We rent welding cells to steelwork fabricators. We need a floor-mounted six-axis robot arm with a magnetic gripper that picks up cut plates and holds them on a beam for tack welding. The units move from site to site and are handled roughly.

1. 800 arms a year, as a middle-priced product: cost counts, but so does a stopped line.
2. Payload 50 kg, gripper included, at 2,100 mm from the turning axis to the wrist centre. The load's centre may lie 150 mm ahead of the tool face and 100 mm off its axis.
3. At least 160 degrees/s on the three main axes and 230 on the wrist axes. The arm turns at least 160 degrees to each side.
4. It returns to a taught point within 0.1 mm.
5. It bolts to our travel carriage. From the turning axis, the M16 threads are at (±195, ±135) and (±165, ±180) mm, and the 12 mm locating pins at (180, 157.5) and (-180, -157.5).
6. Tool face to ISO 9409-1-80-6-M8.
7. Our cabinet supplies 400 V servo power, signals and network through two size 16 B rectangular plugs and one M12 Ethernet plug. The arm must still know its position after these have been unplugged.
8. The gripper holds plates up to 10 kg on edge, with a grip of three times their weight, and keeps hold if power fails. A camera finds the plates. Welding current must not enter the arm.
9. No more than 620 kg without gripper, lifted from one crane hook.
10. IP65, among spatter and grinding dust. Carried and stored down to -20 °C.
11. Cables are replaced at the customer's, with the base still bolted down.
12. End stops on the three main axes. Where the turning axis ends its travel must be adjustable on site.

The maker has machining, turning, gear cutting, sheet-metal, welding and paint shops, and regular suppliers of castings, forgings, mouldings, heat treatment, drives and electrical parts.

---

**What the load asks of each axis**

The worst hold is at full stretch. I divide the reach into a 150 mm shoulder offset, an 870 mm upper arm and a 1,080 mm forearm. The tool face is 165 mm beyond the wrist centre, so the load's centre lies √(315² + 100²) = 330 mm from the wrist centre. With the wrist tilted to bring that lever level, it is 2.28 m from J2, and the load gives 50 × 9.81 × 2.28 = 1,120 N m. The links, an estimated 210 kg centred 0.86 m out, add 1,770. J2 must hold 2,890 N m.

At J3 the load gives 690 N m and the links beyond it about 420: 1,110 in all. At J4 and J5 the load's lever is the same 330 mm, which with the wrist's own weight makes about 170 N m. J6 sees 49.

**One arm on one side, and no balancer**

A gas or spring balancer would relieve J2, but it adds pivots and a wear part to a machine that is rented out. A 7.5 kW, 23.9 N m motor through 152:1 gives 23.9 × 152 × 0.85 = 3,088 N m, rated 3,080, so by estimate the arm just holds itself without one.

A forked shoulder with a second bearing would be stiffer. It would also widen the turret and need two seats bored in line. The J2 reducer's own bearings take 7,050 N m of tilt. J1's full 4,900 N m, plus 260 kg hanging at most 0.25 m aside (640 N m), stays below that. So the upper arm hangs on one side and bends outward on its way up, and the forearm works in the turning axis's plane.

Base, turret and upper arm are ductile iron. At its 212 × 141 mm waist, with 10 mm walls, the arm's section modulus is about 226,000 mm³ if taken as an ellipse. J2's 7,840 N m peak would give 35 MPa there, so stiffness governs, and iron is over twice as stiff as aluminium. From the elbow outward the castings are A356, since weight there loads both J2 and J3.

**Hollow joints where cables pass**

J1, J3 and J4 have hollow cycloidal reducers, with the motor beside the axis driving through one spur pair. Coaxial motors would save the gears but block the cable way. J2 keeps a coaxial motor, because its cables enter from the arm's other side.

- J1: 23.9 N m × 118.5 × 0.85 × 0.97 = 2,340 N m; the reducer limits this to 1,960.
- J3: an 11.1 N m motor through 135:1 gives 1,235 N m; the reducer limits this to 1,170, against 1,110 needed.
- J4: a 3.2 N m motor through 87:1 gives 230 N m, against 170. Its reducer is a 490 N m size, chosen for its bearings. They take 1,760 N m of tilt, and the stretched forearm applies about 870 at rest.

The six gears are 16MnCr5, hobbed and case-hardened, with the flanks ground outside. Each pair has 0.16 mm of backlash. On J1 that is 0.16 / 122.5 / 33.9 × 2,100 = 0.08 mm at the wrist centre.

**Wrist motors in the forearm**

J5 and J6 could be driven from the elbow through nested shafts. That keeps weight back but fills the forearm's bore, so tool cables would hang outside. I put both motors across the fork, 250 and 355 mm behind the wrist centre. Two motors of 4.2 kg cost J3 about 64 N m.

Toothed belts reach the wrist. J5 has an 81:1 reducer and 214 N m. J6 goes on through a cross shaft and a mitre pair to a 41:1 reducer, and is rated 150 N m. Each motor sits on a slotted plate with a jack screw for belt tension.

**Cables that twist, and that can be changed**

The harness rises through J1, climbs a duct beside the shoulder, enters the upper arm on the J2 axis and passes J3 and J4. At J4 it takes up to a full turn in a 690 mm run. The cores therefore lie loose in sleeves, so that each twists by itself. The steel cable tubes have POM liners. At -20 °C the plastic shrinks more than its 0.1 mm press fit, so each liner also has a snap bead.

A service loop in the base lets the connector box be laid aside and the harness drawn out with the base bolted down. Five plug pairs under the elbow cover let the forearm come off as a unit. Two lithium cells on the box keep the encoder counts; either can be changed while the other feeds them.

**Stops and a full turn**

A fixed post and lug on J1 would lose (30 + 28 + 50) / 190 rad, or 33 degrees, to post, lug and buffers. That leaves 164 degrees each way, hardly more than the target. Instead the post swings a dog under the turret onto one of two buffers, which gives 182. The post's block sits on four of the reducer's 24 case screws, so it moves in steps of 15 degrees. J2 and J3 have polyurethane buffers on cast lugs.

**Holding plates and keeping current out**

An electro-permanent magnet keeps its grip without power. With friction of 0.2, its 1,500 N holds 300 N on edge, against 98 N for 10 kg. A 2 mm phenolic sheet and two phenolic bushes separate magnet and screws from the gripper. Large washers spread each screw's 7 kN to 13 MPa on the bushes.

**Castings at 800 a year**

Weldments would need jigs, stress relief and much hand work. Dies for housings this large would not pay. Sand casting suits the volume. It asks for 1.5 degrees of draft on most faces, 3 mm of stock on machined ones, and openings that carry the cores. Flat covers are laser-cut, and shafts, tubes and lids are turned. Motors, reducers, belts, bearings, seals and connectors are bought.

**Building and lifting**

The J1 reducer goes on the base and the turret on that. The upper arm receives both its reducers on the bench. Elbow, then the finished forearm, follow; the harness is drawn in before the covers close. Notches at each joint take a 6 mm key for zeroing. One M20 eye bolt, good for 1,200 kg, screws into the lug above the shoulder and comes out on site.

**Check against the brief**

- Volume: the processes suit 800 a year. Cost: not costed. Stopped line, rough handling: service life and transport shocks have yet to be worked out.
- Payload and reach: 2,100 mm met. J2 needs 2,890 of 3,080 N m and J3 1,110 of 1,170. These margins are thin and rest on estimated masses, so the payload isn't shown yet: parts must be weighed, a cycle's mean torque worked out and motor heating tested.
- Speed: the ratings are 180, 180, 185, 260, 260 and 360 degrees/s. J2's motor then runs at 4,560 of 5,000 rpm. Lifting the full load at full stretch at 160 degrees/s takes about 9.5 kW from a 7.5 kW motor for a moment: to be tested, with a larger motor if its torque curve rules that out.
- Turning range: met, 180 degrees each way against 160.
- Repeatability: to be tested. J1's backlash alone could use 0.08 of the 0.1 mm. The other axes' play and the reducers' lost motion must be added.
- Carriage: missed. The base's pin holes are drawn mirrored, at (180, -157.5) and (-180, 157.5), and must move to the other two feet. Tool face: met, six M8 on 80 mm. Plugs: fitted; whether the cabinet's M12 is Y-coded too must be asked. Position when unplugged: kept by two cells; for how long has to be worked out.
- Gripper: 3.1 times the plate's weight by calculation, held without power; camera fitted. With 2% to spare on an assumed friction, the grip isn't proved: the pull on thin, scaled plates must be worked out, and may call for a stronger magnet. Grip on real plates and insulation are to be tested.
- Mass: met, at an estimated 555 of 620 kg. One-hook lift: met, on a 1,200 kg eye that, seen from above, is within 20 mm of the folded arm's centre of gravity.
- IP65: gaskets and seals throughout; to be tested. Cold: liners are held by their beads; the rest is to be tested.
- Cable change with the base bolted down: met, with 690 mm of loop.
- End stops: missed. They are fitted, and J1's is adjustable, though both ends of its travel shift together; but they take only an overrun at teaching speed. A runaway of J1 at full stretch carries about ½ × 570 × 3.14² = 2,800 J. The stop may need renewing after that, but it must halt the arm, or someone beyond it could be struck. If the buffer gives half its 25 mm, the post travels about 18 mm against the dog, and the mean force is 2,800 / 0.018 = 156 kN. The post is 30 × 26 mm and is pushed 26 mm above its foot. At a yield of 370 MPa it bends at 26 × 30² / 4 × 370 / 26 = 83 kN. J1 needs a longer braking stroke, and a post, screws, dog, pin and cheeks sized for the force that remains; J2's and J3's stops need the same sum. The model has no such stops yet. Before release, all three must be proved to halt the arm at full load and speed.

Other weak spots:

- At full stretch, a start at J2's peak torque would bring J4's bearings to an estimated 2,700 N m, well past their 1,760. With the forearm level, J3's peak would do so at any angle of the upper arm: if about 0.8 of its surplus passes J4, they see 870 + 0.8 × (2,940 - 1,110) = 2,330 N m. Until the supplier confirms a momentary limit, the controller must hold the load's acceleration, in every pose and from all axes together, to 45% of that in the J2 start, which gives 870 + 0.45 × (2,700 - 870) = 1,690 N m. That leaves 4% on estimated loads, and a stop by the brakes isn't in it: both need working out.
- With the gripper on, J5 is limited to -100 and +90 degrees.
- The gripper's cable loop bends to an estimated 28 mm, where 38 is usual, so it needs a wider path; until then it is a wear part.
- The outside flank grinding has not been tried yet.
- One thick spot each in turret and upper arm is fed through a thin wall, and must be examined at the first pour.

design.py (build123d, millimetres) builds the pieces and their assembly, and ends with product, the parts list, where each made piece names the folder of its shop programs. Its other words: bodies: what moves as one, the first standing still; joins: how the copies of a body hold; joints: a tree, each at 0 in the pose drawn; stops: copies that meet at the end of a range; couples: gears, screws, belts and cables; followers: pushed along until they touch; order: each copy with the way it comes from, and how far; show: about six seconds of the product at work; stands: false if it is held, hung or bolted down; mounted: what a wall, door or bench holds; pushed: stays until it is moved on; part_of: the larger machine; yearly: how many are made in a year; spec: the ratings, loads, sizes and flows of such a product; drives: what moves each axis; tools: tool points with their payload; harnesses: wires and cables with their ends, holds and runs, cut to length. Part 1 of 5:

FILE: design.py
"""Six-axis robot arm for a welding line: 50 kg payload, 2100 mm reach, with a magnetic plate gripper.

The arm reaches toward -x. "Near" is the side of the J2 motor (-y), "far" the side of the upper arm (+y).
"""

import math
from bisect import bisect
from contextlib import contextmanager
from functools import cache
from itertools import accumulate
from types import SimpleNamespace as Sizes
from typing import NamedTuple

from build123d import *


# ---------------------------------------------------------------- axes
SHOULDER_OUT, SHOULDER_HIGH, UPPER_ARM, FOREARM, WRIST = 150, 680, 870, 1080, 165
SWING, LEAN, RISE = 90, 2, 4
TILT = 90 + RISE
FOLD = 90 - LEAN - RISE  # the forearm, forward of the upper arm's line
LIMITS = {"J1": (-180, 180), "J2": (-105, 140), "J3": (-155, 135), "J4": (-360, 360), "J5": (-145, 145), "J6": (-360, 360)}
POSE = {"J1": SWING, "J2": LEAN, "J3": -FOLD, "J4": 0, "J5": -TILT, "J6": 0}
OVERTRAVEL = {"J1": 2, "J2": 2, "J3": 2, "J4": 0, "J5": 2, "J6": 0}  # from the controller's limit to the buffer
TRAVEL = {joint: (low - OVERTRAVEL[joint], high + OVERTRAVEL[joint]) for joint, (low, high) in LIMITS.items()}
GRIPPER_LIMITS = {"J5": (-100, 90)}  # further on, the gripper meets the fork

# ---------------------------------------------------------------- shop practice
STOCK, DRAFT, CAST_EDGE, LEAD_IN = 3, 1.5, 4, 0.8
GASKET_SHEET, GASKET = 1.2, 1  # free, and under its tightened cover
SLIP, TIGHT, FREE = 0.04, 0.02, 0.02  # off a small pilot's diameter; the grip of a pressed bearing ring; the play of a sliding one
PITCH = {3: 0.5, 4: 0.7, 5: 0.8, 6: 1, 8: 1.25, 10: 1.5, 12: 1.75, 16: 2, 20: 2.5}
CLEARANCE = {3: 3.4, 4: 4.5, 5: 5.5, 6: 6.6, 8: 9, 10: 11, 12: 13.5, 16: 18}
HEAD = {3: 5.5, 4: 7, 5: 8.5, 6: 10, 8: 13, 10: 16, 12: 18, 16: 24}
COUNTERBORE = {3: 6.5, 4: 8, 5: 10, 6: 11, 8: 14.5, 10: 17.5, 12: 20, 16: 32}
HEX_KEY = {3: 2.5, 4: 3, 5: 4, 6: 5, 8: 6, 10: 8, 12: 10, 16: 14}
END_WASHER = {5: (5.5, 18, 2), 6: (6.6, 22, 2), 8: (9, 28, 3), 12: (13.5, 44, 4)}  # DIN 440: bore, outside, thickness
WASHER = {5: (5.3, 10, 1), 8: (8.4, 16, 1.6), 16: (17, 30, 3)}  # ISO 7089
HARD_WASHER = {8: (8.4, 21, 4), 10: (10.5, 20, 2)}  # on cast aluminium: M8 tightened to 25 kN presses with 90 MPa, M10 at 32 kN with 146
BONDED_SEAL = {4: (4.5, 7, 1), 8: (8.7, 14, 1)}
STUD = {3: 6, 6: 10}  # of standoffs
GLAND_PITCH, GLAND_THREAD = 1.5, 9
CORD = Sizes(d=2, groove=2.7, depth=1.5)  # O-rings in face grooves
MARK = Sizes(wide=6, deep=2, long=4)  # notches on both sides of a joint: a 6 mm key drops into both at its zero


class Screws(NamedTuple):
    """A screw pattern on a joint face: thread, length, what is clamped, the places, and the thickness of a hardened washer under each head."""
    m: int
    length: float
    grip: float
    spots: tuple
    washer: float = 0

    @property
    def thread(self):
        return math.ceil(self.length - self.grip - self.washer + 1.6 * PITCH[self.m])

    @property
    def drilled(self):
        return self.thread + 2 * PITCH[self.m]


class Key(NamedTuple):
    """A parallel key DIN 6885 A, with its shaft and the depths of the keyways."""
    shaft: float
    b: float
    h: float
    length: float
    in_shaft: float
    in_hub: float


def polar(r, angle):
    return r * math.cos(math.radians(angle)), r * math.sin(math.radians(angle))


def ring(d, count, start=0):
    return tuple(polar(d / 2, start + 360 * k / count) for k in range(count))


def three_groups(d, spread):
    """A reducer carrier's screws stand in three groups, between its cranks."""
    return tuple(polar(d / 2, middle + off) for middle in (60, 180, 300) for off in spread)


def grid(xs, ys):
    return tuple((x, y) for x in xs for y in ys)


CENTRE = ((0, 0),)
FOUR, THREE = (-19.5, -6.5, 6.5, 19.5), (-18, 0, 18)

# ---------------------------------------------------------------- drives
MAIN_MOTOR = Sizes(side=180, flange=18, pilot=114.3, collar=6, shaft=62, stator=150, brake=53, brake_d=0, encoder=45, encoder_d=96,
                   bearing=(40, 80, 18), seal=(50, 4), key=Key(35, 10, 8, 50, 5, 3.3), end=12, screws=Screws(12, 35, 18, ring(200, 4, 45)))
ELBOW_MOTOR = Sizes(side=130, flange=13, pilot=110, collar=6, shaft=44, stator=140, brake=42, brake_d=0, encoder=33, encoder_d=76,
                    bearing=(30, 62, 16), seal=(40, 4), key=Key(22, 6, 6, 32, 3.5, 2.8), end=8, screws=Screws(8, 25, 13, ring(145, 4, 45)))
WRIST_MOTOR = Sizes(side=100, flange=10, pilot=95, collar=8, shaft=30, stator=77, brake=28, brake_d=80, encoder=27, encoder_d=64,
                    bearing=(25, 47, 12), seal=(33, 4), key=Key(19, 6, 6, 18, 3.5, 2.8), end=6, screws=Screws(8, 20, 10, ring(115, 4, 45)))
J4_MOTOR_THREADS = WRIST_MOTOR.screws._replace(length=25)  # one of them opens into the gear room
MOTOR_PILOT, MOTOR_WALL = 3, 12
ROUND_SOCKETS = Sizes(high=15, d=(26, 15), from_end=(60, 20))  # M23 for power and brake, M12 for the encoder
FLAT_SOCKETS = Sizes(size=(16, 11, 10), at=(22, -44.5))  # Mini-Fit and Micro-Fit on a wrist motor
RATING_PLATE = Sizes(along=(39, 105), wide=55, t=1)  # on a main motor's side
# Main reducers, from the carrier's face: carrier and case diameters, flange (diameter, from, to), input sleeve (outside, bore), O-ring diameters,
# main bearings (height, width), crank bores (circle, diameter), grease inlet (place, angle) and the angle of the zero notch
J1_REDUCER = Sizes(carrier=306, length=110, case=344, case_from=8, case_to=114, flange=(394, 80, 104), sleeve=(120, 86), rings=(300, 314), bearing=(10, 18),
                   second_bearing=80, cranks=(200, 40), inlet=(70, 0), mark=255, case_screws=Screws(10, 30, 13, ring(368, 24, 7.5)), carrier_screws=Screws(12, 120, 97, three_groups(282, FOUR)))
J2_REDUCER = Sizes(carrier=270, length=104, case=304, case_from=8, case_to=108, flange=(356, 52, 76), sleeve=(50, 35), rings=(220, 310), bearing=(10, 18),
                   second_bearing=82, cranks=(170, 40), inlet=(64, 0), mark=0, case_screws=Screws(12, 40, 18, ring(330, 18)), carrier_screws=Screws(12, 55, 34, ring(240, 18)))
J3_REDUCER = Sizes(carrier=210, length=76, case=232, case_from=8, case_to=74, flange=(272, 38, 58), sleeve=(78, 54), rings=(174, 237), bearing=(6, 12),
                   second_bearing=60, cranks=(130, 26), inlet=(48, 0), mark=0, case_screws=Screws(10, 35, 20, ring(252, 20, 10)), carrier_screws=Screws(10, 60, 44, three_groups(190, FOUR), HARD_WASHER[10][2]))
J4_REDUCER = Sizes(carrier=150, length=60, case=166, case_from=7, case_to=66, flange=(212, 7, 60), sleeve=(62, 38), rings=(144, 158), bearing=(10, 16),
                   second_bearing=40, cranks=(94, 18), inlet=(36, 0), mark=0, case_screws=Screws(8, 45, 27, ring(186, 12, 15), HARD_WASHER[8][2]), carrier_screws=Screws(8, 65, 50, three_groups(130, THREE)))
# Wrist reducers, from the output face
WRIST_REDUCER = Sizes(output=96, output_long=20, case=113, case_from=3, length=50, flange=(133, 26, 36), shaft=25, hub_room=(38, 39), shoulder=30,
                      case_spots=ring(123, 12, 15), output_spots=ring(76, 12)[2:-1], dowel_spot=(40, 0), recess=(50, 4.5), ports=((0, 40), (0, -40)))
SUN = Sizes(high=5, wide=12, behind=8, play=0.1)  # the sun gear on a reducer's input, shut in the carrier
DOWEL = Sizes(d=8, seat=8, short=14, long=20)  # each is shut in between blind holes
DIAMOND = Sizes(head=7.98, shank=8.01, land=1.5, waist=7)  # a reducer is centred by its pilot, so the pin that clocks it bears on two lands only
# Where a reducer's case covers the back of its carrier or output, no anvil reaches it: the pin is pressed into the mating piece, down to a flat floor
PIN_SEAT = Sizes(d=DOWEL.d - TIGHT, drill=7.8, run_out=0.5, lead=0.3, head_room=7)  # head_room: the depth of the reducer's hole, which shuts the pin in
# First stages: teeth of pinion and centre gear, then distances from the carrier's face to the gears, the gear room's roof and the motor's face
J1_GEARS = Sizes(module=2.5, teeth=(28, 98), face=28, gear=33, roof=64, motor=96, well=(80, 14), recess=117, screws=Screws(6, 30, 18, ring(103, 6)), servo=MAIN_MOTOR, reducer=J1_REDUCER)
J3_GEARS = Sizes(module=1.5, teeth=(28, 106), face=20, gear=17, roof=40, motor=62, well=(50, 4), recess=80, screws=Screws(6, 20, 10, ring(66, 6)), servo=ELBOW_MOTOR, reducer=J3_REDUCER)
J4_GEARS = Sizes(module=1.5, teeth=(26, 72), face=16, gear=37, roof=56, motor=68, well=(50, 26), recess=63, screws=Screws(5, 16, 7, ring(50, 6)), servo=WRIST_MOTOR, reducer=J4_REDUCER)
REDUCERS = {"J1": J1_REDUCER, "J2": J2_REDUCER, "J3": J3_REDUCER, "J4": J4_REDUCER}
REDUCTION = {"J1": 34.86, "J2": 153, "J3": 36.75, "J4": 32.54, "J5": 81, "J6": 41}  # with the case held; one less where the motor stands on the carrier's side
FIRST_STAGES = {"J1": J1_GEARS, "J3": J3_GEARS, "J4": J4_GEARS}
MOTOR_NAMES = {MAIN_MOTOR.side: "Main motor", ELBOW_MOTOR.side: "Elbow motor", WRIST_MOTOR.side: "Wrist motor"}
# After hardening, the spur gears go out to have their flanks ground to DIN 3962 grade 6. The shop has no gear grinder, so its hob is set to the ground size
BACKLASH = 0.16  # of a ground pair; it takes up 0.22 of error between the centres
GEAR_ROOM, GEAR_PILOT, GEAR_PASSAGE = 3, 3, 1
J1_MOTOR_ANGLE, J4_MOTOR_ANGLE = -15, 18  # behind the turret; above the level, on the near side
SEALS = {"J1": (60, 80, 8), "J2": (50, 72, 8), "J3": (50, 72, 8), "J4": (35, 47, 7), "J5": (90, 110, 8), "J6": (30, 47, 7)}
J1_TUBE = Sizes(d=60, bore=48, liner=44, tip=56, collar=(86, 5), seat=17, length=211, screws=Screws(4, 12, 5, ring(76, 3, 30)))
J3_TUBE = Sizes(d=50, bore=44, liner=40, tip=46.5, collar=(76, 5), seat=14, length=154, screws=Screws(4, 12, 5, ring(66, 3, 90)))
J4_TUBE = Sizes(d=35, bore=30, liner=27, tip=32, collar=(61, 5), seat=12, length=145, screws=Screws(4, 12, 5, ring(51, 3)))
LINER = Sizes(bell=8, tight=0.1)  # one is pressed into each bored end of a cable tube
# A bead on each liner snaps into a groove in the tube, and keeps it there when cold has shrunk the POM
BEAD = Sizes(at=10, high=0.4, land=0.5, ramp=1.5, relief=0.2, room=0.2, groove=(2.65, 0.5))
LID_SPIGOT = 2
J1_LID = Sizes(d=340, spigot=J1_REDUCER.carrier + 1, tube=J1_TUBE, rim=8, hub=180, screws=Screws(6, 16, 8, ring(328, 8, 22.5)))
# A steel angle under the J1 lid carries the harness's clip, whose screw faces the base's neck
CLIP_ANGLE = Sizes(legs=(40, 60), t=5, long=30, at=(-61, 8), clip_at=48, screws=Screws(5, 12, 5, ((-7, 16), (7, 29))))
J4_LID = Sizes(d=164, spigot=J4_REDUCER.sleeve[0] + 1, tube=J4_TUBE, rim=6, hub=70, screws=Screws(4, 12, 6, ring(100, 3, J4_MOTOR_ANGLE - 90)))
BELT = Sizes(pitch=5, width=15, back=1.17, land=0.57, tooth=((0.8, 1.85), (1.45, 0)))  # HTD 5M
PULLEY = Sizes(hub=34, hub_long=12, flange=1.5, face=16, groove=(3.25, 2.16), recess=(24, 8))
J5_BELT, J6_BELT = Sizes(teeth=(30, 30), length=650), Sizes(teeth=(36, 24), length=860)  # teeth on the J5 axis, then on the motor
MITRE = Sizes(module=2, teeth=20, face=9, mount=36, front=15, hub=30, key=Key(14, 5, 5, 16, 3, 2.3), end=5)
SHIM = (14, 20, 0.5)  # DIN 988, picked to set the mitre gears' backlash
BEARINGS = {"6004": (20, 42, 12), "6005": (25, 47, 12), "6816": (80, 100, 10)}
SPACER = (20.1, 26, 5)
# The 6005 locates the J6 input shaft against the mitre gears' thrust: a circlip shuts each of its rings in against a shoulder
BORE_CLIP = Sizes(t=1.75, groove=(49.5, 1.85), wide=4.4, lug=6.4, gap=7.3, hole=2.5)  # DIN 472, 47 x 1.75
SHAFT_CLIP = Sizes(t=1.2, groove=(23.9, 1.3), wide=3, lug=4.4, gap=4.2, hole=2)  # DIN 471, 25 x 1.2

# ---------------------------------------------------------------- end stops
# The controller's limits and the brakes stop the arm; a buffer takes an overrun at teaching speed. After a runaway it has bottomed on metal, and the stop is renewed.
BUFFER = Sizes(d=40, high=25, edge=4, screws=Screws(8, 20, 5, CENTRE))
# J1: a post on the base, which can be moved on in steps of 15 degrees, swings a dog in the turret against a buffer; so the turret has a full turn and no more
J1_STOP = Sizes(reach=(173, 199), spread=27, foot=20, post=(30, 53), bevel=13, angle=180, screws=Screws(10, 50, 34, tuple(J1_REDUCER.case_screws.spots[k] for k in (-2, -1, 0, 1))))
DOG = Sizes(r=14, long=69, t=25, play=1, room=18, at=(190, 296), swing=30, eye=12.5, buffer_at=48, pad=(100, 251))  # fully swung, it lies flat on the post's bevel
STOP_PIN = Sizes(d=12, long=70)
KEEPER = Sizes(m=6, above=12, sink=5, seat_r=12, hole=STOP_PIN.long - 1)  # a washer that keeps the dog's pin in its blind hole
# J2: a lug on the turret carries the buffers, and a block that is screwed and dowelled to the arm meets them
J2_STOP = Sizes(between=(86, 117), inset=0, reach=(156, 204), near=-72, crest=-25, far=65, buffer_at=(178, 45))
J2_BLOCK = Sizes(reach=(153, 198), t=42, pins=ring(330, 18, 10)[12:14], pin_seat=22, pin_hole=STOP_PIN.d + 0.2, screws=Screws(12, 80, 54, J2_REDUCER.case_screws.spots[12:15]))
J2_THREADS = J2_BLOCK.screws._replace(spots=J2_REDUCER.case_screws.spots)
# J3: a lug on the arm carries the buffers, and a horn on the elbow's nose meets them
J3_STOP = Sizes(between=(90 - TRAVEL["J3"][0], 450 - TRAVEL["J3"][1]), inset=54, reach=(141, 195), near=119, buffer_at=(170, 139))
HORN = Sizes(reach=(150, 190), half=30, far=160)
# J5: the wall in the fork's crotch is folded into a wedge. At each end of the travel the nose ring lies along a rubber pad on its flank
WEDGE = Sizes(slope=180 - TRAVEL["J5"][1], wall=16, tip=3)
J5_PAD = Sizes(t=5, along=(123, 163), wide=116, sleeve=(5.3, 8), screws=Screws(5, 16, 7, grid((0,), (-47, 47))))

# ---------------------------------------------------------------- base
BASE = Sizes(r=197, high=166, wall=18, ledge=30, foot=25, foot_r=26, rib=(12, 95), neck=(260, 237, 164), neck_wall=(24, 14), neck_blend=16, foot_blend=60)
ANCHORS = Screws(16, 55, BASE.foot, tuple((i * x, j * y) for i, j in grid((1, -1), (1, -1)) for x, y in ((195, 135), (165, 180))))
ANCHOR_SEAT = BASE.foot + WASHER[ANCHORS.m][2]
BASE_PINS = Sizes(d=12, deep=14, spots=((180, 157.5), (-180, -157.5)))  # H7, for the carriage's locating pins
BASE_FLOOR = Sizes(d=372, t=3, seat=9, lug=(7, 16), screws=Screws(5, 12, 3, ring(358, 3, -90)))  # the harness's service loop lies on it
BOX = Sizes(wide=440, high=180, deep=59, wall=8, corner=12, middle=98, gland=36, gland_at=(0, -28), earth_at=(150, -45), plate=4, boss=8,
            screws=Screws(8, 20, 8, grid((-118, 118), (-58, 42))),
            plate_screws=Screws(5, 16, 5, grid((-211, -106, 0, 106, 211), (-81, 81)) + grid((-211, 211), (0,))))
CONNECTOR = Sizes(at=((-150, 8), (60, 8)), flange=(43, 113, 5), housing=(43, 93, 29), cutout=(35, 82), hood=70, insert=6,
                  screws=Screws(4, 10, 5, grid((-16, 16), (-51.5, 51.5))))  # heavy-duty connectors, size 16 B
PORTS = Sizes(d=16, network=(150, 55), spare=((-40, 55), (-190, -60), (-105, -60), (-60, -60)))  # M16 x 1.5 in the connector plate
BATTERY_CORNER, BATTERY_SIDE = (200, 16), (70, 21.5)  # the battery cover's screws
BATTERY_COVER = Sizes(long=420, wide=54, high=33, wall=4, corner=10, boss=6, pips=(18, 8, (48, 97)),
                      screws=Screws(4, 40, 31, sum((grid((-x, x), (-y, y)) for x, y in (BATTERY_CORNER, BATTERY_SIDE)), ())))
BOARD = Sizes(long=220, wide=40, t=1.6, standoff=6, x=-50, notch=(24, 7), wire_hole=(130, 20), cells=(-88, -18), holder_holes=((2.75, 6), (49.25, -6)),
              screws=Screws(3, 5, 1.6, grid((-105, 0, 105), (-15.5, 15.5))))

# ---------------------------------------------------------------- turret
TURRET = Sizes(r=233, under=240, top=345, wall=12, hub=170, seat=270, pilot=5, skirt=(226, 125, 215), ring=150, near=-83, far=27, toe=-215, heel=(52, 430),
               recess=135, j2_motor=-25, j2_seat=22, motor_pad=32, outlets=((86, 82, 346), (100, 0)), tag=(-276, 578, 30, 49),
               lugs=Screws(8, 14, 0, tuple(polar(205, a) for a in (24, 35, 53, 158, 215, 235))), hood=((-94, 585), (-10, 450), -130), blend=12)
TUNNEL = Sizes(at=(-26, 415), r=75, bore=55, end=226, nose=(-145, 368, 26))
# The robot is craned by one eye bolt DIN 580 M20 (1200 kg), which is taken out at the site. Its seat is in the stop lug on the shoulder:
# with J2 at 25, J3 at -155 and J5 at 90, the sling is clear of the arm and within 20 of the centre of gravity
LIFTING_EYE = Sizes(at=(-190, 10, 866), seat=42, screws=Screws(20, 30, 0, CENTRE))
GLAND_PLATE = Sizes(at=(-125, 404), wide=62, high=82, t=5, face=-86, window=(34, 46), screws=Screws(5, 12, 5, grid((-25, 25), (-33, 33))))
ENTRY = Sizes(wide=38, high=73, t=17, cutout=(32, 44), bundle=15, screws=Screws(5, 16, 12, grid((-12, 12), (-29, 29))))  # split frame: plugs pass the cut-out
GUARD = Sizes(y=-175, t=20, seat=343, foot=(-90, 108), rail=(-8, 240), under=389, top=421, tie=(20, 16), screws=Screws(8, 55, 46, ((-70, 0), (-30, 0), (85, 0))))
DUCT_WAY = Vector(-SHOULDER_OUT - TUNNEL.at[0], 0, SHOULDER_HIGH - TUNNEL.at[1])
DUCT = Sizes(deep=63, wall=5, edge=26, boss=9, screws=Screws(6, 55, 50, ((-65, 0), *grid((0, DUCT_WAY.length / 2, DUCT_WAY.length), (-65, 65)), (DUCT_WAY.length + 65, 0))))
DUCT_FLOOR = Sizes(t=6, r=95, clip_at=(88, 21), screws=Screws(6, 16, 6, ring(126, 4, 45)))
# A POM ring on the duct's floor reaches through the arm's mouth, so that the harness slides over neither edge
J2_GUIDE = Sizes(bore=92, neck=106, d=132, deep=23, lip=4, edges=(6, 9), screws=Screws(4, 12, 6, ring(120, 3, 60)))
V_RING = Sizes(shaft=160, high=6.5, body=4, fitted=8)  # drawn stretched onto the arm; its lip runs on the duct's floor

# ---------------------------------------------------------------- upper arm
ARM_PARTING = 195
ARM_ROWS = [(along, -half, half, near, far, (3, 4), ARM_PARTING) for along, half, near, far in (
    (-183, 183, 100, 216), (10, 183, 100, 216), (130, 148, 102, 217), (215, 127, 112, 236), (320, 113, 130, 268), (430, 106, 147, 287),
    (545, 106, 162, 303), (670, 112, 172, 310), (785, 132, 175, 310), (862, 142, 175, 308), (1012, 142, 175, 308))]
ARM_ENDS = dict(start=(183, "z"), end=(142, "z"))
ARM = Sizes(wall=10, j2_floor=(137, 149), j3_floor=(190, 204), opening=130, inlet=140, mouth=(86, 223), cover_seat=313, tooling=ring(100, 6),
            earth_seat=(60, 147), earth_at=(0, -15))  # far side
ARM_COVER = Sizes(d=166, t=3, screws=Screws(5, 12, 4, ring(150, 6, 30)))
CLAMP_COVER = Sizes(at=((226, 106), (665, 313)), side=76, t=3, window=52, screws=Screws(5, 14, 4, grid((-31, 31), (-31, 31))))  # the upper one, on the far side
LEDGE = Sizes(deep=47, t=12, wide=24, x=(8, 37), clip_at=15)  # cast behind each window, for a cable clip
STANDOFFS = (30, 50, 120)  # under the cable clips in the elbow and on the fork
CLIP = Sizes(wide=15, band=1, liner=1.8, tail=12, base=22, arm=18, wrist=12, loop=19)  # P-clips and the bundles that they hold

# ---------------------------------------------------------------- elbow
ELBOW = Sizes(slant=35, rim=20, wall=9, nose=104, j4_seat=-208, j3_seat=110, pilot=4, drum=114, lobe=(83, 40), clips=((68, 50), (68, 12)),
              outlets=((112, 102, 0), (-102, -185, 5)), knob=((-186, -104, 7), (-169, -130, 7)), knob_deep=22)
ELBOW_FULL = (3, 3.5)
ELBOW_ROWS = [(*row, ELBOW_FULL, 0) for row in (
    (-133, -196, 80, -185, 127), (-15, -209, 148, -186, 133), (ELBOW.rim + STOCK, -214, 160, -186, 135))]
ELBOW_ENDS = dict(start=(76, "dome"))
COVER_ROWS = [(*row, ELBOW_FULL, 0) for row in ((ELBOW.rim + GASKET - STOCK, -214, 160, -186, 135), (80, -212, 155, -184, 133), (222, -209, 146, -182, 131))]
COVER_ENDS = dict(end=(82, "dome"))
COVER = Sizes(wall=7, boss=12, scallop=13, groove=(7, 2.8, 42, 150), grooves=(-128, -94, -57, -22, 38, 80), steps=((156, 3), (176, 4)),
              spares=((-204, -31, 136), (-183, 58, 146)), screws=Screws(6, 35, 23, ((-202, 5), (-126, 115), (72, 115), (148, -22), (110, -147), (-164, -147))))
SPARE_SCREW = Screws(5, 8, 0, CENTRE)  # closes a thread for the user's cable clips

# ---------------------------------------------------------------- forearm and wrist
TUBE = Sizes(flange=212, root=152, tip=142, long=307, wall=9, root_wall=10, end_wall=15, seat=119, spigot=(70, 3), blend=5, spares=((237, 284, 71.5), (262, 45, 75.8)),
             screws=Screws(8, 35, 15, ring(96, 12, 15), HARD_WASHER[8][2]))
TUBE_SEAT_STOCK = 2  # the inside of the end wall is back-faced for the washers
FORK = Sizes(r=77, long=445, corner=45, side=94, rim=9, gap=73, gap_end=180, boss=(70, 48), boss_root=76, web=82, wall=8, seat=59, ledge=(52, 53, 65), bay=(192, 420),
             root=505, root_wall=25, gland=32, bell=(58, 14), deck=(195, 400, 78), socket_at=(420, 35), clip_at=(207, 42), mark=69)
FORK_ROWS = [(395, -90, 90, -75, 75, 6, 0), (440, -88, 88, -75, 75, 4.5, 0), (475, -78, 78, -74, 74, 2.6, 0), (FORK.root + 7, -72, 72, -72, 72, 2, 0)]
SIDE_COVER = Sizes(high=15, wall=4, rim=12, edge=9, scallop=10, screws=Screws(4, 12, 5, (
    *(polar(72.5, a) for a in (115, 160, 200, 245)), *grid((30, 115, 205, 300, 390), (-72.5, 72.5)), (440.5, 0))))
MOTOR_PLATE = Sizes(long=104, high=133, t=10, slot=3, screws=Screws(5, 20, 11, grid((-38, 38), (-58.5, 58.5))))
JACK = Sizes(y=31, flats=8, head=3.5, gap=7, finger=(10, 24), screws=Screws(5, 12, 3.5, CENTRE))  # backed out of the plate against the fork, it tightens the belt
JACK_THREAD = JACK.screws._replace(grip=1.5)
TILTING = Sizes(r=69, half=44, neck=42, flare=(73, 85), face=101, j5_wall=(24, 33), room=94, bearing=25, input_bearing=56, end_play=0.1, plug=12, inlet=(75, 18))
TRUNNION = Sizes(nose=25, seal=27, bearing=39, shoulder=38, end_play=0.1)
FLOAT = 0.5  # between a floating bearing ring and its shoulder
J5_CASE_SCREWS = Screws(5, 20, 10, WRIST_REDUCER.case_spots)
J5_OUTPUT_SCREWS = Screws(8, 20, 9 + WASHER[8][2], WRIST_REDUCER.output_spots)
FLANGE = Sizes(d=100, recess=(50, 6), spigot=4, screws=Screws(8, 30, 19, WRIST_REDUCER.output_spots[::2]), tool_screws=Screws(8, 25, 11, ring(80, 6, 30)))  # ISO 9409-1-80-6-M8
OUTPUT_SCREWS = {"J5": J5_OUTPUT_SCREWS, "J6": FLANGE.screws}
NOSE_RING = Sizes(d=138, long=50, mouth=(102, 25), screws=Screws(5, 65, 55, WRIST_REDUCER.case_spots))  # guards the J6 reducer, and meets the J5 stop
NIPPLE, PLUG = Sizes(d=6, pitch=1, deep=5.5, flats=7, high=10.5, seat=14), Sizes(d=12, pitch=1.5, deep=12, collar=(17, 3), seat=20)  # DIN 71412 A M6; DIN 908 M12 x 1.5
GLANDS = {36: (41, 35, 22), 32: (38, 28, 14)}  # thread: spanner size, height, bundle; the seal's holes are drawn as one

# ---------------------------------------------------------------- tool, from the flange's face
TOOL_PLATE = Sizes(x=(-75, 75), y=(-135, 95), t=20, corner=8, spigot=5, slot=((-60, -25), (-60, 50)), slot_r=7)
CHEEK = Sizes(t=20, corners=((-40, -55, 40), (-140, -55, 45), (-160, 35, 60), (-222, 115, 60), (-305, 178, 18), (-255, 218, 20), (-88, 218, 15),
                             (-75, 60, 30), (-10, 24, 30), (72, 24, 8), (72, -4, 8), (-10, -4, 12)), screws=Screws(8, 35, 20, grid(range(-60, 61, 30), (10,))))  # along x, and downward
CHEEK_CLIP = Sizes(at=(-85, 38), tilt=25)
CHEEK_SPARE = SPARE_SCREW._replace(spots=((-150, 45),))
CAMERA = Sizes(x=(-15, 140), y=(-137, -87), z=(-102, -20), lenses=(30, 100), screws=Screws(5, 30, 20, grid((0, 60), (-124, -100))))
JUNCTION = Sizes(x=(-150, 40), y=(35, 95), z=(-140, -88), foot=(-204, -140, 99, 156), screws=Screws(6, 16, 4, ((-196, 147), (-156, 147), (-186, 108), (-166, 108))))
CHEEK_THREADS = JUNCTION.screws._replace(spots=(*JUNCTION.screws.spots, CHEEK_CLIP.at))
MAGNET = Sizes(x=(-210, -75), y=(43, 93), z=(-228, -184), cap=(38, 22), screws=Screws(8, 40, 28, ((-185, 202), (-110, 202))),
               pole_screws=Screws(5, 10, 0, ((-198, -214), (-87, -214))))
MAGNET_THREADS = MAGNET.screws._replace(length=42)
# Sheet and bushes keep welding current out of the bearings. The magnet's screws are tightened to 7 kN, which large washers spread to 13 MPa on the collars
INSULATOR = Sizes(t=2, short=3, bush=(8.5, 13, 19), collar=(30, 3))
DRIVER = Sizes(x=(200, 335), y=(-76, -6), high=62, feet=(14, 14), screws=Screws(5, 12, 5, grid((207, 328), (-44, -14))))
IO_MODULE = Sizes(x=(362, 505), y=(-76, -6), high=88, feet=(33, 0), screws=Screws(5, 12, 5, grid((369, 386), (-44, -14))))


# ---------------------------------------------------------------- lofted bodies
def section(x, y0, y1, z0, z1, n, mid, slope, side):
    """The outline across X at x: y0 to y1 wide at height mid, z0 to z1 high. n: 2 an ellipse, 3 full, 6 nearly square; (above, below) if they differ. Both halves lean in from mid by slope, the draft."""
    y, half, edges = (y0 + y1) / 2, (y1 - y0) / 2, []
    for high, power in zip((z1 - mid, z0 - mid), n if isinstance(n, tuple) else (n, n)):
        if abs(high) < 1e-6:
            edges.append(Edge.make_line((x, y1, mid), (x, y0, mid)))
            continue
        inward = min(slope * abs(high), 0.6 * half)
        turns = [k * math.pi / 400 for k in range(401)]
        rise = [abs(math.sin(t)) ** (2 / power) if 0 < k < 400 else 0 for k, t in enumerate(turns)]
        fine = [(x, y + (half - inward * r) * math.copysign(abs(math.cos(t)) ** (2 / power), math.cos(t)), mid + high * r) for t, r in zip(turns, rise)]
        run = [0, *accumulate(map(math.dist, fine, fine[1:]))]
        spots = [(bisect(run, s := run[-1] * k / 12) - 1, s) for k in range(1, 12)]
        points = [fine[0], *(Vector(fine[i]) + (Vector(fine[i + 1]) - fine[i]) * ((s - run[i]) / (run[i + 1] - run[i])) for i, s in spots), fine[-1]]
        ways = [Vector(0, -inward, way * high).normalized() * (run[-1] / 12) for way in (1, -1)]
        edges.append(Edge.make_spline(points, ways, parameters=list(range(13)), scale=False))
    return Wire([edges[side < 0], Edge.make_line((x, y0, mid), (x, y1, mid))] if side else edges)


def rounded(s, depth, how):
    """Rows that close the end s over depth: a "dome", a barrel about "y" or "z" (which narrows at its tip, for draft), or "flat" with an edge of that radius."""
    x, y0, y1, z0, z1, n, mid = s
    y, out = (y0 + y1) / 2, []
    for f in (0.12, 0.2, 0.3, 0.4, 0.5, 0.6, 0.7, 0.8, 0.87, 0.93, 0.97, 0.99, 1):
        fy, fz = {"dome": (f, f), "y": (1, f), "z": (f, 1 - (1 - f) ** 4 * 1.3), "flat": (1, 1)}[how]
        edge = abs(depth) * (1 - f) * (how == "flat")
        out.append((x + depth * (1 - math.sqrt(1 - f * f)), y + (y0 - y) * fy + edge, y + (y1 - y) * fy - edge, mid + (z0 - mid) * fz + edge, mid + (z1 - mid) * fz - edge, n, mid))
    return out


def even(rows):
    """Rows at even steps, on curves that pass through the given ones and never overshoot them: a loft through uneven sections bulges."""
    flat = [(*r[:5], *(r[5] if isinstance(r[5], tuple) else (r[5], r[5])), r[6]) for r in rows]
    steps = [math.hypot(b[0] - a[0], max(abs(v - u) for u, v in zip(a[1:5], b[1:5]))) for a, b in zip(flat, flat[1:])]
    rates = [[(v - u) / h for u, v in zip(a, b)] for a, b, h in zip(flat, flat[1:], steps)]
    slopes = [rates[0], *([2 * p * q / (p + q) if p * q > 0 else 0 for p, q in zip(a, b)] for a, b in zip(rates, rates[1:])), rates[-1]]
    out, count = [], 40
    for i in range(count):
        s, k = i * sum(steps) / (count - 1), 0
        while k < len(steps) - 1 and s > steps[k]:
            s, k = s - steps[k], k + 1
        t, h = s / steps[k], steps[k]
        r = [(1 + 2 * t) * (1 - t) ** 2 * a + t * (1 - t) ** 2 * h * p + t * t * (3 - 2 * t) * b + t * t * (t - 1) * h * q for a, b, p, q in zip(flat[k], flat[k + 1], slopes[k], slopes[k + 1])]
        out.append((*r[:5], (r[5], r[6]), r[7]))
    return out


def laid(rows, wall, start, end, past):
    rows = [(*r[:5], r[5] if len(r) > 5 else 2.5, r[6] if len(r) > 6 else (r[3] + r[4]) / 2) for r in rows]
    if wall:
        slope = lambda k, i: (rows[min(k + 1, len(rows) - 1)][i] - rows[max(k - 1, 0)][i]) / (rows[min(k + 1, len(rows) - 1)][0] - rows[max(k - 1, 0)][0])
        rows = [(r[0], *(r[i] + wall * math.hypot(1, slope(k, i)) * (1 if i % 2 else -1) for i in range(1, 5)), *r[5:]) for k, r in enumerate(rows)]
    for way, how in ((1, start), (-1, end)):
        first, rest = (rows[0], rows[1:]) if way > 0 else (rows[-1], rows[-2::-1])
        first = (first[0] + way * (wall if how else -past * bool(wall)), *first[1:])
        rows = ((rounded(first, way * max(how[0] - wall, 1), how[1]) if how else [first]) + rest)[::way]
    return even(rows)


def body(rows, wall=0.0, start=None, end=None, side=0, past=1.0, draft=1.5, at=Plane.XY):
    """A smooth solid along X through rows (x, y0, y1, z0, z1, n, mid); n and mid may be left off; mid = z0 (a flat bottom) is for solid bodies with square or dome ends only.
    start, end: (depth, "dome", "y", "z" or "flat") closes that end inside the first or last x, round or with an edge radius, and the next row lies further in than depth; None cuts it square and leaves it open.
    With wall: the room inside, which runs past an open end. side: 1 or -1 gives only what lies above or below mid; a room then reaches 1 past it, so that a half shell is the one less the other. at: where X, Y and Z lie."""
    rows = [(*r[:6], r[6] - side * bool(wall)) for r in laid(rows, wall, start, end, past)]
    near = [(rows[max(k - 1, 0)], rows[min(k + 1, len(rows) - 1)]) for k in range(len(rows))]
    steep = [min(math.hypot(1, max(abs(b[1] - a[1]), abs(b[2] - a[2])) / (b[0] - a[0])), 4) for a, b in near]
    return Solid.make_loft([at * section(*r, math.tan(math.radians(draft)) * s, side) for r, s in zip(rows, steep)])


# ---------------------------------------------------------------- planes and frames
def near(y, x=0, z=0):
    return Plane((x, y, z), (1, 0, 0), (0, -1, 0))


def far(y, x=0, z=0):
    return Plane((x, y, z), (1, 0, 0), (0, 1, 0))


def top(z, x=0, y=0):
    return Plane((x, y, z), (1, 0, 0), (0, 0, 1))


def under(z, x=0, y=0):
    return Plane((x, y, z), (1, 0, 0), (0, 0, -1))


def fore(x):
    return Plane((x, 0, 0), (0, 0, 1), (-1, 0, 0))


def aft(x):
    return Plane((x, 0, 0), (0, 0, 1), (1, 0, 0))


def back(plane, distance=0):
    """The plane that lies so far behind this one and looks the other way."""
    return Plane(plane.origin - plane.z_dir * distance, plane.x_dir, -plane.z_dir)


def spot(plane, x, y, z=0):
    return Plane(plane.from_local_coords((x, y, z)), plane.x_dir, plane.z_dir)


def twist(plane, angle):
    return Plane(plane.location * Rot(0, 0, angle))


def on(frame, plane):
    """A plane of a link, as it lies in the product."""
    return Plane((frame.location if isinstance(frame, Plane) else frame) * plane.location)


def lean(height, angle=DRAFT):
    return height * math.tan(math.radians(angle))


def piloted(d):
    """The diameter of what slides into a milled bore."""
    return d - (0.15 if d > 200 else 0.1)


def centres(gears):
    return gears.module * sum(gears.teeth) / 2


def motor_face(seat, gears):
    return spot(back(seat, gears.motor), centres(gears), 0)


def pulley_r(teeth):
    return teeth * BELT.pitch / (2 * math.pi)


def belt_centres(belt):
    big, small = map(pulley_r, belt.teeth)
    free = (belt.length - math.pi * (big + small)) / 4
    return free + math.sqrt(free**2 - (big - small) ** 2 / 2)


SHOULDER_AT = Pos(-SHOULDER_OUT, 0, SHOULDER_HIGH) * Rot(0, -LEAN, 0)
ELBOW_AT = SHOULDER_AT * Pos(0, 0, UPPER_ARM) * Rot(0, LEAN + RISE, 0)
FORK_AT = ELBOW_AT * Pos(-FOREARM, 0, 0)
WRIST_AT = FORK_AT * Rot(0, -TILT, 0)
TOOL_AT = WRIST_AT * Pos(-WRIST, 0, 0) * Rot(0, 90, 0)

# Faces of base and turret. A seat looks into its reducer, with x toward the motor.
BOX_FACE = near(-BASE.neck[1], 0, BOX.middle)
BOX_TOP = Plane((0, BOX.high / 2, BOX.deep / 2), (1, 0, 0), (0, 1, 0))  # on the box
BOARD_FACE = spot(BOX_TOP, BOARD.x, 0)
J1_SEAT = Plane((0, 0, TURRET.seat), (*polar(1, J1_MOTOR_ANGLE), 0), (0, 0, -1))
BASE_TOP = back(J1_SEAT, -J1_REDUCER.flange[2])
J1_LID_FACE = J1_SEAT.offset(J1_REDUCER.case_to)
ANGLE_SEAT = twist(under(J1_LID_FACE.origin.Z - J1_TUBE.seat, *CLIP_ANGLE.at), 180)
ANGLE_CLIP = twist(near(0, 0, CLIP_ANGLE.clip_at), -90)  # on the angle
FLOOR_SEAT = under(BASE_FLOOR.seat)
J1_STOP_FACE = twist(BASE_TOP, J1_STOP.angle - J1_MOTOR_ANGLE)
DOG_PIVOT, DOG_PIN_FACE = near(DOG.at[0], 0, DOG.at[1]), far(TURRET.r - KEEPER.sink, 0, DOG.at[1])
KEEPER_SEAT = spot(DOG_PIN_FACE, 0, -KEEPER.above)
J1_MOTOR = motor_face(J1_SEAT, J1_GEARS).rotated((0, 0, -J1_MOTOR_ANGLE))
J2_SEAT = far(TURRET.j2_seat, -SHOULDER_OUT, SHOULDER_HIGH)
J2_MOTOR = near(TURRET.j2_motor, -SHOULDER_OUT, SHOULDER_HIGH)
GLAND_FACE = near(GLAND_PLATE.face, *GLAND_PLATE.at)
EYE_SEAT = Plane(LIFTING_EYE.at)
EYE_STEP = far(EYE_SEAT.origin.Y - LIFTING_EYE.seat / 2, EYE_SEAT.origin.X, EYE_SEAT.origin.Z)
GUARD_SEAT = top(GUARD.seat, 0, GUARD.y)
DUCT_FACE = Plane((TUNNEL.at[0], TUNNEL.end, TUNNEL.at[1]), DUCT_WAY, (0, 1, 0))
DUCT_CLIP = top(DUCT_FLOOR.t, *DUCT_FLOOR.clip_at)  # on the duct's floor
GUIDE_SEAT = under(0, DUCT_WAY.length)  # on the duct's floor
J1_OUTLET, J2_OUTLET = Plane(TURRET.outlets[0]), spot(J2_MOTOR, *TURRET.outlets[1])
# Faces of the upper arm
ARM_J2 = near(TURRET.j2_seat + J2_REDUCER.flange[2])
ARM_J3 = near(ELBOW.j3_seat + J3_REDUCER.flange[2], 0, UPPER_ARM)
ARM_COVER_FACE, J3_TUBE_SEAT = far(ARM.cover_seat, 0, UPPER_ARM), far(ARM.j3_floor[1], 0, UPPER_ARM)
ARM_EARTH = far(ARM.earth_seat[1], *ARM.earth_at)
CLAMP_FACES = [side(y, 0, along) for side, (along, y) in zip((near, far), CLAMP_COVER.at)]
ARM_CLIPS = [spot(face, LEDGE.clip_at, 0, -LEDGE.deep) for face in CLAMP_FACES]
V_RING_SEAT = far(TUNNEL.end - V_RING.fitted)
# Faces of the elbow housing
ELBOW_WAY = Plane((0, 0, 0), (*polar(1, ELBOW.slant - 90), 0), (0, 0, 1))
ELBOW_RIM = Plane(ELBOW_WAY.x_dir * ELBOW.rim, ELBOW_WAY.y_dir, ELBOW_WAY.x_dir)
J3_SEAT = Plane((0, ELBOW.j3_seat, 0), (0, 0, -1), (0, 1, 0))
J3_WASHERS = back(J3_SEAT, J3_REDUCER.carrier_screws.grip)
J4_SEAT = Plane((ELBOW.j4_seat, 0, 0), (0, *polar(1, 180 - J4_MOTOR_ANGLE)), (-1, 0, 0))
J3_MOTOR = Plane(motor_face(J3_SEAT, J3_GEARS).origin, (0, 0, 1), (0, -1, 0))
J4_MOTOR = Plane(motor_face(J4_SEAT, J4_GEARS).origin, (0, -1, 0), (1, 0, 0))
ELBOW_CLIPS = [near(J3_MOTOR.origin.Y, x, z) for x, z in ELBOW.clips]
J3_OUTLET, J4_OUTLET = Plane(ELBOW.outlets[0], z_dir=(1, 0, 0)), near(*ELBOW.outlets[1])
# Faces of the fork and the tilting body
J5_LEDGE, J6_LEDGE = far(FORK.ledge[2], belt_centres(J5_BELT)), near(-FORK.ledge[2], belt_centres(J6_BELT))
FORK_SIDES, FORK_SEATS = (far(FORK.side), near(-FORK.side)), (far(FORK.seat), near(-FORK.seat))
FORK_DECK = top(FORK.deck[2])
FORK_CLIP = spot(FORK_DECK, *FORK.clip_at)
J5_FLANKS = [on(Rot(turn, 0, 0) * Rot(0, -WEDGE.slope, 0), top(-NOSE_RING.d / 2 - J5_PAD.t, sum(J5_PAD.along) / 2)) for turn in (180, 0)]
JACK_FACE = spot(fore(-MOTOR_PLATE.long / 2), MOTOR_PLATE.t / 2, JACK.y)  # on the motor plate
J5_PORTS = [top(WRIST_REDUCER.length, *at) for at in WRIST_REDUCER.ports]  # on the reducer
WRIST_INLET = on(twist(near(TILTING.inlet[1]), TILTING.inlet[0]), aft(TILTING.r))
TUBE_SPARES = [on(twist(top(along), angle), aft(r)) for angle, along, r in TUBE.spares]  # on the forearm tube
J5_OUTPUT = Plane((0, TILTING.j5_wall[1], 0), (-1, 0, 0), (0, 1, 0))
J6_OUTPUT = aft(-TILTING.face - WRIST_REDUCER.flange[2])
CHEEK_FACE, MAGNET_FACE = far(TOOL_PLATE.y[1]), far(MAGNET.y[1])
PULLEY_SEAT = FORK.ledge[2] + WRIST_MOTOR.collar  # from the fork's middle to the hubs of all four pulleys
PULLEY_SHAFT = WRIST_MOTOR.shaft - WRIST_MOTOR.collar
MOTOR_RECESS = MOTOR_PILOT + CORD.depth  # an O-ring lies under the motor's pilot
FLANGE_LONG = WRIST + J6_OUTPUT.origin.X
CLIP_SCREW, STANDOFF_STUD, EARTH_SCREW = Screws(6, 12, 2 * CLIP.band, CENTRE), Screws(6, STUD[6], 0, CENTRE), Screws(6, 8, 1, CENTRE)


def stop_flank(stop, side, centre, parting):
    """The seat of a buffer on a cast stop lug, on its first or second side. It leans with the draft."""
    angle, (r, y) = stop.between[side], stop.buffer_at
    (x, z), (u, w) = polar(r, angle), polar(1, angle + (90 if side else -90))
    out = Vector(u, 0, w)
    return Plane(Vector(centre) + (x, y, z) - out * (stop.inset + lean(abs(y - parting))), z_dir=out + (0, math.copysign(lean(1), y - parting), 0))


J1_BUFFERS = [on(twist(DOG_PIVOT, way * DOG.swing), Plane((way * (DOG.r + BUFFER.high), -DOG.buffer_at, 0), z_dir=(-way, 0, 0))) for way in (1, -1)]
J2_BUFFERS = [stop_flank(J2_STOP, side, (-SHOULDER_OUT, 0, SHOULDER_HIGH), 0) for side in (0, 1)]
J3_BUFFERS = [stop_flank(J3_STOP, side, (0, 0, UPPER_ARM), ARM_PARTING) for side in (0, 1)]
# Zero notches: a face, with x toward the notch, and the radius of its edge
TURRET_MARKS = (twist(under(TURRET.skirt[0]), 180), TURRET.r - TURRET.wall), (J2_SEAT.offset(TURRET.pilot), TURRET.ring)
ELBOW_MARKS = (twist(J3_SEAT.offset(ELBOW.pilot), 180), ELBOW.drum), (fore(ELBOW.j4_seat - ELBOW.pilot), ELBOW.nose)
FORK_MARK, TILTING_MARK = (twist(top(FORK.mark), 90), FORK.boss[1] + MARK.long), (twist(far(TILTING.half), -90), TILTING.r)
RING_MARK, FLANGE_MARK = (top(NOSE_RING.long), NOSE_RING.mouth[0] / 2 + 1), (top(FLANGE_LONG), FLANGE.d / 2)

# ---------------------------------------------------------------- sketches and features
def outline(*corners):
    """A face through corners (x, y) or (x, y, radius)."""
    face = Face(Wire.make_polygon([c[:2] for c in corners]))
    for x, y, r in (c for c in corners if len(c) > 2):
        face = face.fillet_2d(r, [face.vertices().sort_by_distance((x, y, 0))[0]])
    return face if face.normal_at().Z > 0 else -face


def oblong(x0, x1, y0, y1, r=0):
    return outline(*[(x, y, r) if r else (x, y) for x, y in ((x0, y0), (x1, y0), (x1, y1), (x0, y1))])


def centred(wide, high, r=0):
    return oblong(-wide / 2, wide / 2, -high / 2, high / 2, r)


def disc(d, x=0, y=0):
    return Face(Wire.make_circle(d / 2, top(0, x, y)))


def hexagon(flats):
    return outline(*ring(flats / math.cos(math.pi / 6), 6))


def hull(*circles):
    """The face that a band round circles (x, y, radius) takes in; they are listed anticlockwise."""
    pairs = list(zip(circles, circles[1:] + circles[:1]))
    leave = [math.degrees(math.atan2(b[1] - a[1], b[0] - a[0]) - math.acos((a[2] - b[2]) / math.dist(a[:2], b[:2]))) for a, b in pairs]
    edges = []
    for (a, b), out, onward in zip(pairs, leave, leave[1:] + leave[:1]):
        start = Vector(a[:2]) + polar(a[2], out)
        arc = [Vector(b[:2]) + polar(b[2], out + part * ((onward - out) % 360)) for part in (0, 0.5, 1)]
        edges += [Edge.make_line(start, arc[0]), Edge.make_three_point_arc(*arc)]
    return Face(Wire(edges))


def sector(inner, outer, first, last, inset=0):
    """Part of a ring, whose ends lie so far inside the radii at two angles."""
    x, y = polar(inset / math.sin(math.radians(last - first) / 2), (first + last) / 2)
    wedge = outline((x, y), *((x + u, y + v) for u, v in (polar(2 * outer, first), polar(2 * outer, last))))
    return ((disc(2 * outer) - disc(2 * inner)) & wedge).face()


def pad(plane, face, height, taper=0, mode=Mode.ADD):
    """Extrudes a face from a plane; a negative height goes behind it."""
    placed = plane * (face if height > 0 else -face)
    extrude(placed, abs(height), dir=plane.z_dir * math.copysign(1, height), taper=taper, mode=mode, clean=False)


def cut(plane, face, height, taper=0):
    pad(plane, face, height, taper, Mode.SUBTRACT)


def edge_near(builder, *point):
    return min(builder.edges(), key=lambda edge: (edge @ 0.5 - point).length)


def parted(plane, face, ahead, behind, mode=Mode.ADD):
    """Extrudes a face both ways from a parting plane, with draft."""
    halves = [Solid.extrude_taper(plane * f, plane.z_dir * h, DRAFT) for f, h in ((face, ahead), (-face, -behind))]
    add(halves[0].fuse(halves[1]), mode=mode, clean=False)


def drafted(parting, plan, plane, *profile):
    """A round boss that lies along the parting: its plan on that plane gives its ends their draft."""
    high = max(corner[0] for corner in profile) + abs(parting.to_local_coords(plane.origin).Z) + 1
    with BuildPart(mode=Mode.PRIVATE) as boss:
        turned(plane, *profile)
        parted(parting, plan, high, high, Mode.INTERSECT)
    return boss.part


def blend(*sections, mode=Mode.ADD):
    """A ruled loft through (plane, face) pairs."""
    add(Solid.make_loft([(plane * face).outer_wire() for plane, face in sections], ruled=True), mode=mode, clean=False)


def turned(plane, *profile, mode=Mode.ADD):
    """Revolves corners (r, z) or (r, z, radius) about a plane's normal."""
    add(plane * Solid.revolve(Plane.XZ * outline(*profile), 360, Axis.Z), mode=mode, clean=False)


def sleeve(plane, bore_d, d, z0, z1, edge=0, mode=Mode.ADD):
    """A plain ring or rod, with its outer edges chamfered."""
    outside = [(d / 2 - edge, z0), (d / 2, z0 + edge), (d / 2, z1 - edge), (d / 2 - edge, z1)] if edge else [(d / 2, z0), (d / 2, z1)]
    turned(plane, (bore_d / 2, z0), *outside, (bore_d / 2, z1), mode=mode)


def bore(plane, d, depth, lead=LEAD_IN):
    """A flat-bottomed bore behind a face, with a lead-in."""
    mouth = [(d / 2, -lead), (d / 2 + lead, 0)] if lead else [(d / 2, 0)]
    turned(plane, (0, -depth), (d / 2, -depth), *mouth, (0, 0), mode=Mode.SUBTRACT)


def holes(plane, spots, *profile):
    tool = Solid.revolve(Plane.XZ * outline(*profile), 360, Axis.Z)
    add([spot(plane, x, y) * tool for x, y in spots], mode=Mode.SUBTRACT, clean=False)


def drilled(plane, spots, d, depth):
    holes(plane, spots, (0, 0), (0, -depth), (d / 2, -depth), (d / 2, 0))


def reamed(plane, spots, d=DOWEL.d, depth=DOWEL.short - DOWEL.seat, run_out=1):
    """Blind holes for dowels that enter so deep; the reamer stops its run-out short of the drill's shoulder."""
    r, end = d / 2 - 0.1, -depth - 2
    holes(plane, spots, (0, 0), (0, end - 0.6 * r), *[(r, end)] * run_out, (r, end + run_out), (d / 2, end + run_out), (d / 2, 0))


def pin_seat(plane, spots):
    """Flat-bottomed holes, reamed tight for a diamond pin's shank."""
    r, core, floor, lead = PIN_SEAT.d / 2, PIN_SEAT.drill / 2, -DOWEL.seat, PIN_SEAT.lead
    holes(plane, spots, (0, 0), (0, floor), (core, floor), (core, floor + PIN_SEAT.run_out), (r, floor + PIN_SEAT.run_out), (r, -lead), (r + lead, 0))


def dowel_spots(screws, angle=0):
    """The dowel that clocks a joint stands on its screws' circle."""
    return (polar(math.hypot(*screws.spots[0]), angle),)


def carrier_dowel(reducer):
    return dowel_spots(reducer.carrier_screws, 130)


def has_end_wall(reducer):
    return reducer in (J2_REDUCER, J4_REDUCER)


def mark_outline(r):
    half = MARK.wide / 2
    return hull((r - MARK.long, 0, half), (r + MARK.long, 0, half))


def zero_mark(plane, r):
    cut(plane.offset(-MARK.deep), mark_outline(r), MARK.deep + 2 * STOCK)


def grease_port(plane, fitting, depth):
    """A spot face, the fitting's thread and the passage behind it."""
    r, core, end = fitting.d / 2, (fitting.d - fitting.pitch) / 2, -fitting.deep - 2
    holes(plane, CENTRE, (0, -depth), (core, -depth), (core, end), (r, end), (r, 0), (fitting.seat / 2, 0), (fitting.seat / 2, fitting.seat), (0, fitting.seat))


def tapped(plane, screws, through=0):
    """Threads behind a joint face: through a wall, or blind with the drill's run-out and point."""
    r, core = screws.m / 2, tap_drill(screws.m) / 2
    if through:
        drilled(plane, screws.spots, screws.m, through)
    else:
        holes(plane, screws.spots, (0, 0), (0, -screws.drilled - 0.6 * core), (core, -screws.drilled), (core, -screws.thread), (r, -screws.thread), (r, 0))


def tap_drill(m):
    return round(m - PITCH[m] + 0.001, 1)


def cleared(plane, screws, sink=0, sink_d=0):
    """Clearance holes ahead of a joint face, counterbored so far above the heads' seats."""
    r, wide = CLEARANCE[screws.m] / 2, (sink_d or COUNTERBORE[screws.m]) / 2
    above = [(wide, screws.grip), (wide, screws.grip + sink)] if sink else []
    holes(plane, screws.spots, (0, 0), (r, 0), (r, screws.grip), *above, (0, screws.grip + sink))


def ring_step(tube):
    """The diameter of the step for the O-ring under a cable tube's collar."""
    return tube.d + 1 + 2 * CORD.groove


def gear_room_d(gears):
    return gears.module * (gears.teeth[1] + 2) + 2 * GEAR_ROOM


def gear_mouth(gears):
    """The machined lip, which an elbow's centre gear just passes: its diameter and depth."""
    return gear_room_d(gears) - 2 * (GEAR_ROOM - GEAR_PASSAGE), gears.gear - 12


def machine_gear_case(seat, motor, gears, seal, pilot):
    """A hollow joint's housing: the carrier's recess and dowel, the seal's seat, the tube's passage, and the motor's pilot, threads and pinion well."""
    bore(seat.offset(pilot), gears.reducer.carrier, pilot)
    (pin_seat if has_end_wall(gears.reducer) else reamed)(seat, carrier_dowel(gears.reducer))
    bore(seat.offset(-gears.roof), seal[1], seal[2])
    drilled(seat.offset(-gears.roof), CENTRE, seal[0] + 4, gears.motor - gears.roof + STOCK)
    bore(motor, gears.servo.pilot, MOTOR_RECESS)
    drilled(motor, CENTRE, gears.well[0], gears.motor - gears.well[1])
    tapped(motor, J4_MOTOR_THREADS if gears is J4_GEARS else gears.servo.screws)


# ---------------------------------------------------------------- castings
# Each has a skin (the outside as cast, with its machining stock) and a room (what the cores leave hollow).
@cache
def base_skin():
    floor, high = top(-STOCK), BASE.high + 2 * STOCK
    (x0, y0), (x1, y1) = ANCHORS.spots[:2]
    toward = math.degrees(math.atan2(y0 + y1, x0 + x1))
    wide, out, neck_high = BASE.neck
    with BuildSketch() as plan:  # each foot flows out of the drum
        add([hull((*polar(BASE.r - 50, toward), 75), (x0, y0, BASE.foot_r), (x1, y1, BASE.foot_r)), disc(2 * BASE.r)])
        fillet(plan.vertices().filter_by(lambda corner: math.isclose(math.hypot(corner.X, corner.Y), BASE.r)), BASE.foot_blend)
    with BuildPart() as foot:
        pad(floor, plan.face(), BASE.foot + 2 * STOCK, DRAFT)
        fillet(foot.edges().group_by(Axis.Z)[-1], CAST_EDGE)
        root, half = floor.rotated((0, 0, toward)), BASE.rib[0] / 2
        blend((root.offset(BASE.foot), oblong(BASE.r - 9, BASE.r + 48, -half - 2, half + 2)), (root.offset(BASE.rib[1]), oblong(BASE.r - 9, BASE.r - 4, -half, half)))
    with BuildPart() as skin:
        pad(floor, disc(2 * (BASE.r + lean(high, 1))), high, 1)
        pad(floor, oblong(-wide / 2 - 3, wide / 2 + 3, -out - STOCK - 2, -100), neck_high + STOCK, 1)
        fillet([edge_near(skin, way * wide / 2, -math.sqrt(BASE.r**2 - wide**2 / 4), neck_high / 2) for way in (1, -1)], BASE.neck_blend)
        for copy in (foot.part, foot.part.mirror(Plane.YZ)):
            add([copy, copy.mirror(Plane.XZ)])
    return skin.part


@cache
def base_room():
    inside, mouth, ledge = BASE.r - BASE.wall, J1_REDUCER.case / 2 - STOCK, BASE.high - BASE.ledge
    (wide, out, high), (side, roof) = BASE.neck, BASE.neck_wall
    with BuildPart() as room:
        turned(Plane.XY, (0, -STOCK), (inside + 2, -STOCK), (inside, ledge - 15, 20), (mouth, ledge, 10), (mouth, BASE.high + STOCK), (0, BASE.high + STOCK))
        pad(near(-100), oblong(side - wide / 2, wide / 2 - side, roof, ledge - 15, 15), out - 90)  # the harness's way
        pad(near(-BASE.r), oblong(side - wide / 2 + 5, wide / 2 - side - 5, roof + 5, high - roof, 15), out - BASE.r + 10)
        for x, y in BASE_FLOOR.screws.spots:  # the floor's lugs
            (r, thick), onward = BASE_FLOOR.lug, BASE.r / math.hypot(x, y)
            cut(FLOOR_SEAT.offset(-thick), hull((x, y, r), (onward * x, onward * y, 2 * r)), thick + STOCK)
    return room.part


@cache
def make_base():
    with BuildPart() as base:
        add(base_skin())
        add(base_room(), mode=Mode.SUBTRACT)
        cut(under(0), disc(4 * BASE.r), STOCK)
        cut(BASE_TOP, disc(3 * BASE.r), STOCK)
        cut(BOX_FACE, centred(BASE.neck[0] + 20, 2 * BASE.high), 3 * STOCK)
        bore(BASE_TOP, J1_REDUCER.case, BASE.ledge + 8)
        tapped(BASE_TOP, J1_REDUCER.case_screws)
        reamed(BASE_TOP, dowel_spots(J1_REDUCER.case_screws))
        reamed(under(0), BASE_PINS.spots, BASE_PINS.d, BASE_PINS.deep)
        bore(under(0), BASE_FLOOR.d + 2, BASE_FLOOR.seat, lead=0)
        tapped(FLOOR_SEAT, BASE_FLOOR.screws)
        tapped(BOX_FACE, BOX.screws)
        cleared(top(0), ANCHORS, sink=STOCK)
    return base.part


@cache
def connector_box_skin():
    with BuildPart() as skin:
        pad(top(BOX.deep + STOCK), oblong(-BOX.wide / 2, BOX.wide / 2, -BOX.high / 2, BOX.high / 2 + STOCK, BOX.corner), -BOX.deep - 2 * STOCK, DRAFT)
    return skin.part


@cache
def connector_box_room():
    rim, deep = top(BOX.deep + STOCK), BOX.deep + STOCK - BOX.wall - 1
    with BuildPart() as room:
        pad(rim, centred(BOX.wide - 2 * BOX.wall, BOX.high - 2 * BOX.wall, BOX.corner - 4), -deep, DRAFT)
        fillet(room.edges().group_by(Axis.Z)[0], 3)
        for x, y in BOX.plate_screws.spots:
            cut(top(BOX.wall), disc(2 * BOX.boss, x * (1 - 2 / BOX.wide), y * (1 - 2 / BOX.high)), deep + 1, DRAFT)
    return room.part


@cache
def make_connector_box():
    floor = top(BOX.wall)
    with BuildPart() as box:
        add(connector_box_skin())
        add(connector_box_room(), mode=Mode.SUBTRACT)
        for face in (under(0), top(BOX.deep), BOX_TOP):
            cut(face, disc(2 * BOX.wide), 2 * STOCK)
        cleared(top(0), BOX.screws, sink=STOCK)
        drilled(under(0, *BOX.gland_at), CENTRE, BOX.gland, BOX.wall + STOCK)
        cut(spot(floor, *BOX.earth_at), disc(COUNTERBORE[12]), STOCK)  # bright seat of the earth screw
        drilled(floor, (BOX.earth_at,), 6, BOX.wall)
        tapped(top(BOX.deep), BOX.plate_screws)
        tapped(BOX_TOP, BATTERY_COVER.screws)
        tapped(BOARD_FACE, BOARD.screws, through=BOX.wall + STOCK)
        drilled(BOX_TOP, ((BOARD.wire_hole[0], 0),), BOARD.wire_hole[1], BOX.wall + STOCK)
    return box.part


@cache
def battery_cover_skin():
    c = BATTERY_COVER
    with BuildPart() as skin:
        pad(top(GASKET - STOCK), centred(c.long, c.wide, c.corner), c.high + STOCK - GASKET, DRAFT)
        fillet(skin.edges().group_by(Axis.Z)[-1], 3)
        for x in c.pips[2]:
            turned(top(c.high, x), (0, -1), (c.pips[0] / 2, -1), (c.pips[0] / 2 - 1, c.pips[1], 2), (0, c.pips[1]))
    return skin.part


def battery_room_outline(inset):
    c, (x, y), (side_x, side_y) = BATTERY_COVER, BATTERY_CORNER, BATTERY_SIDE
    end, side, boss = c.long / 2 - c.wall - inset, c.wide / 2 - c.wall - inset, c.boss + inset
    quarter = [(end, y - boss, c.wall), (x - boss, y - boss, c.wall), (x - boss, side, c.wall),  # round the screws' bosses
               (side_x + boss, side, 3), (side_x + boss, side_y - boss, c.wall), (side_x - boss, side_y - boss, c.wall), (side_x - boss, side, 3)]
    return outline(*((i * u, j * v, r) for i, j in ((1, 1), (-1, 1), (-1, -1), (1, -1)) for u, v, r in quarter[::i * j]))


@cache
def battery_cover_room():
    roof = BATTERY_COVER.high - BATTERY_COVER.wall
    with BuildPart() as room:
        blend((top(GASKET - STOCK), battery_room_outline(0)), (top(roof), battery_room_outline(lean(roof + STOCK))))
        fillet(room.edges().group_by(Axis.Z)[-1], 2)
    return room.part
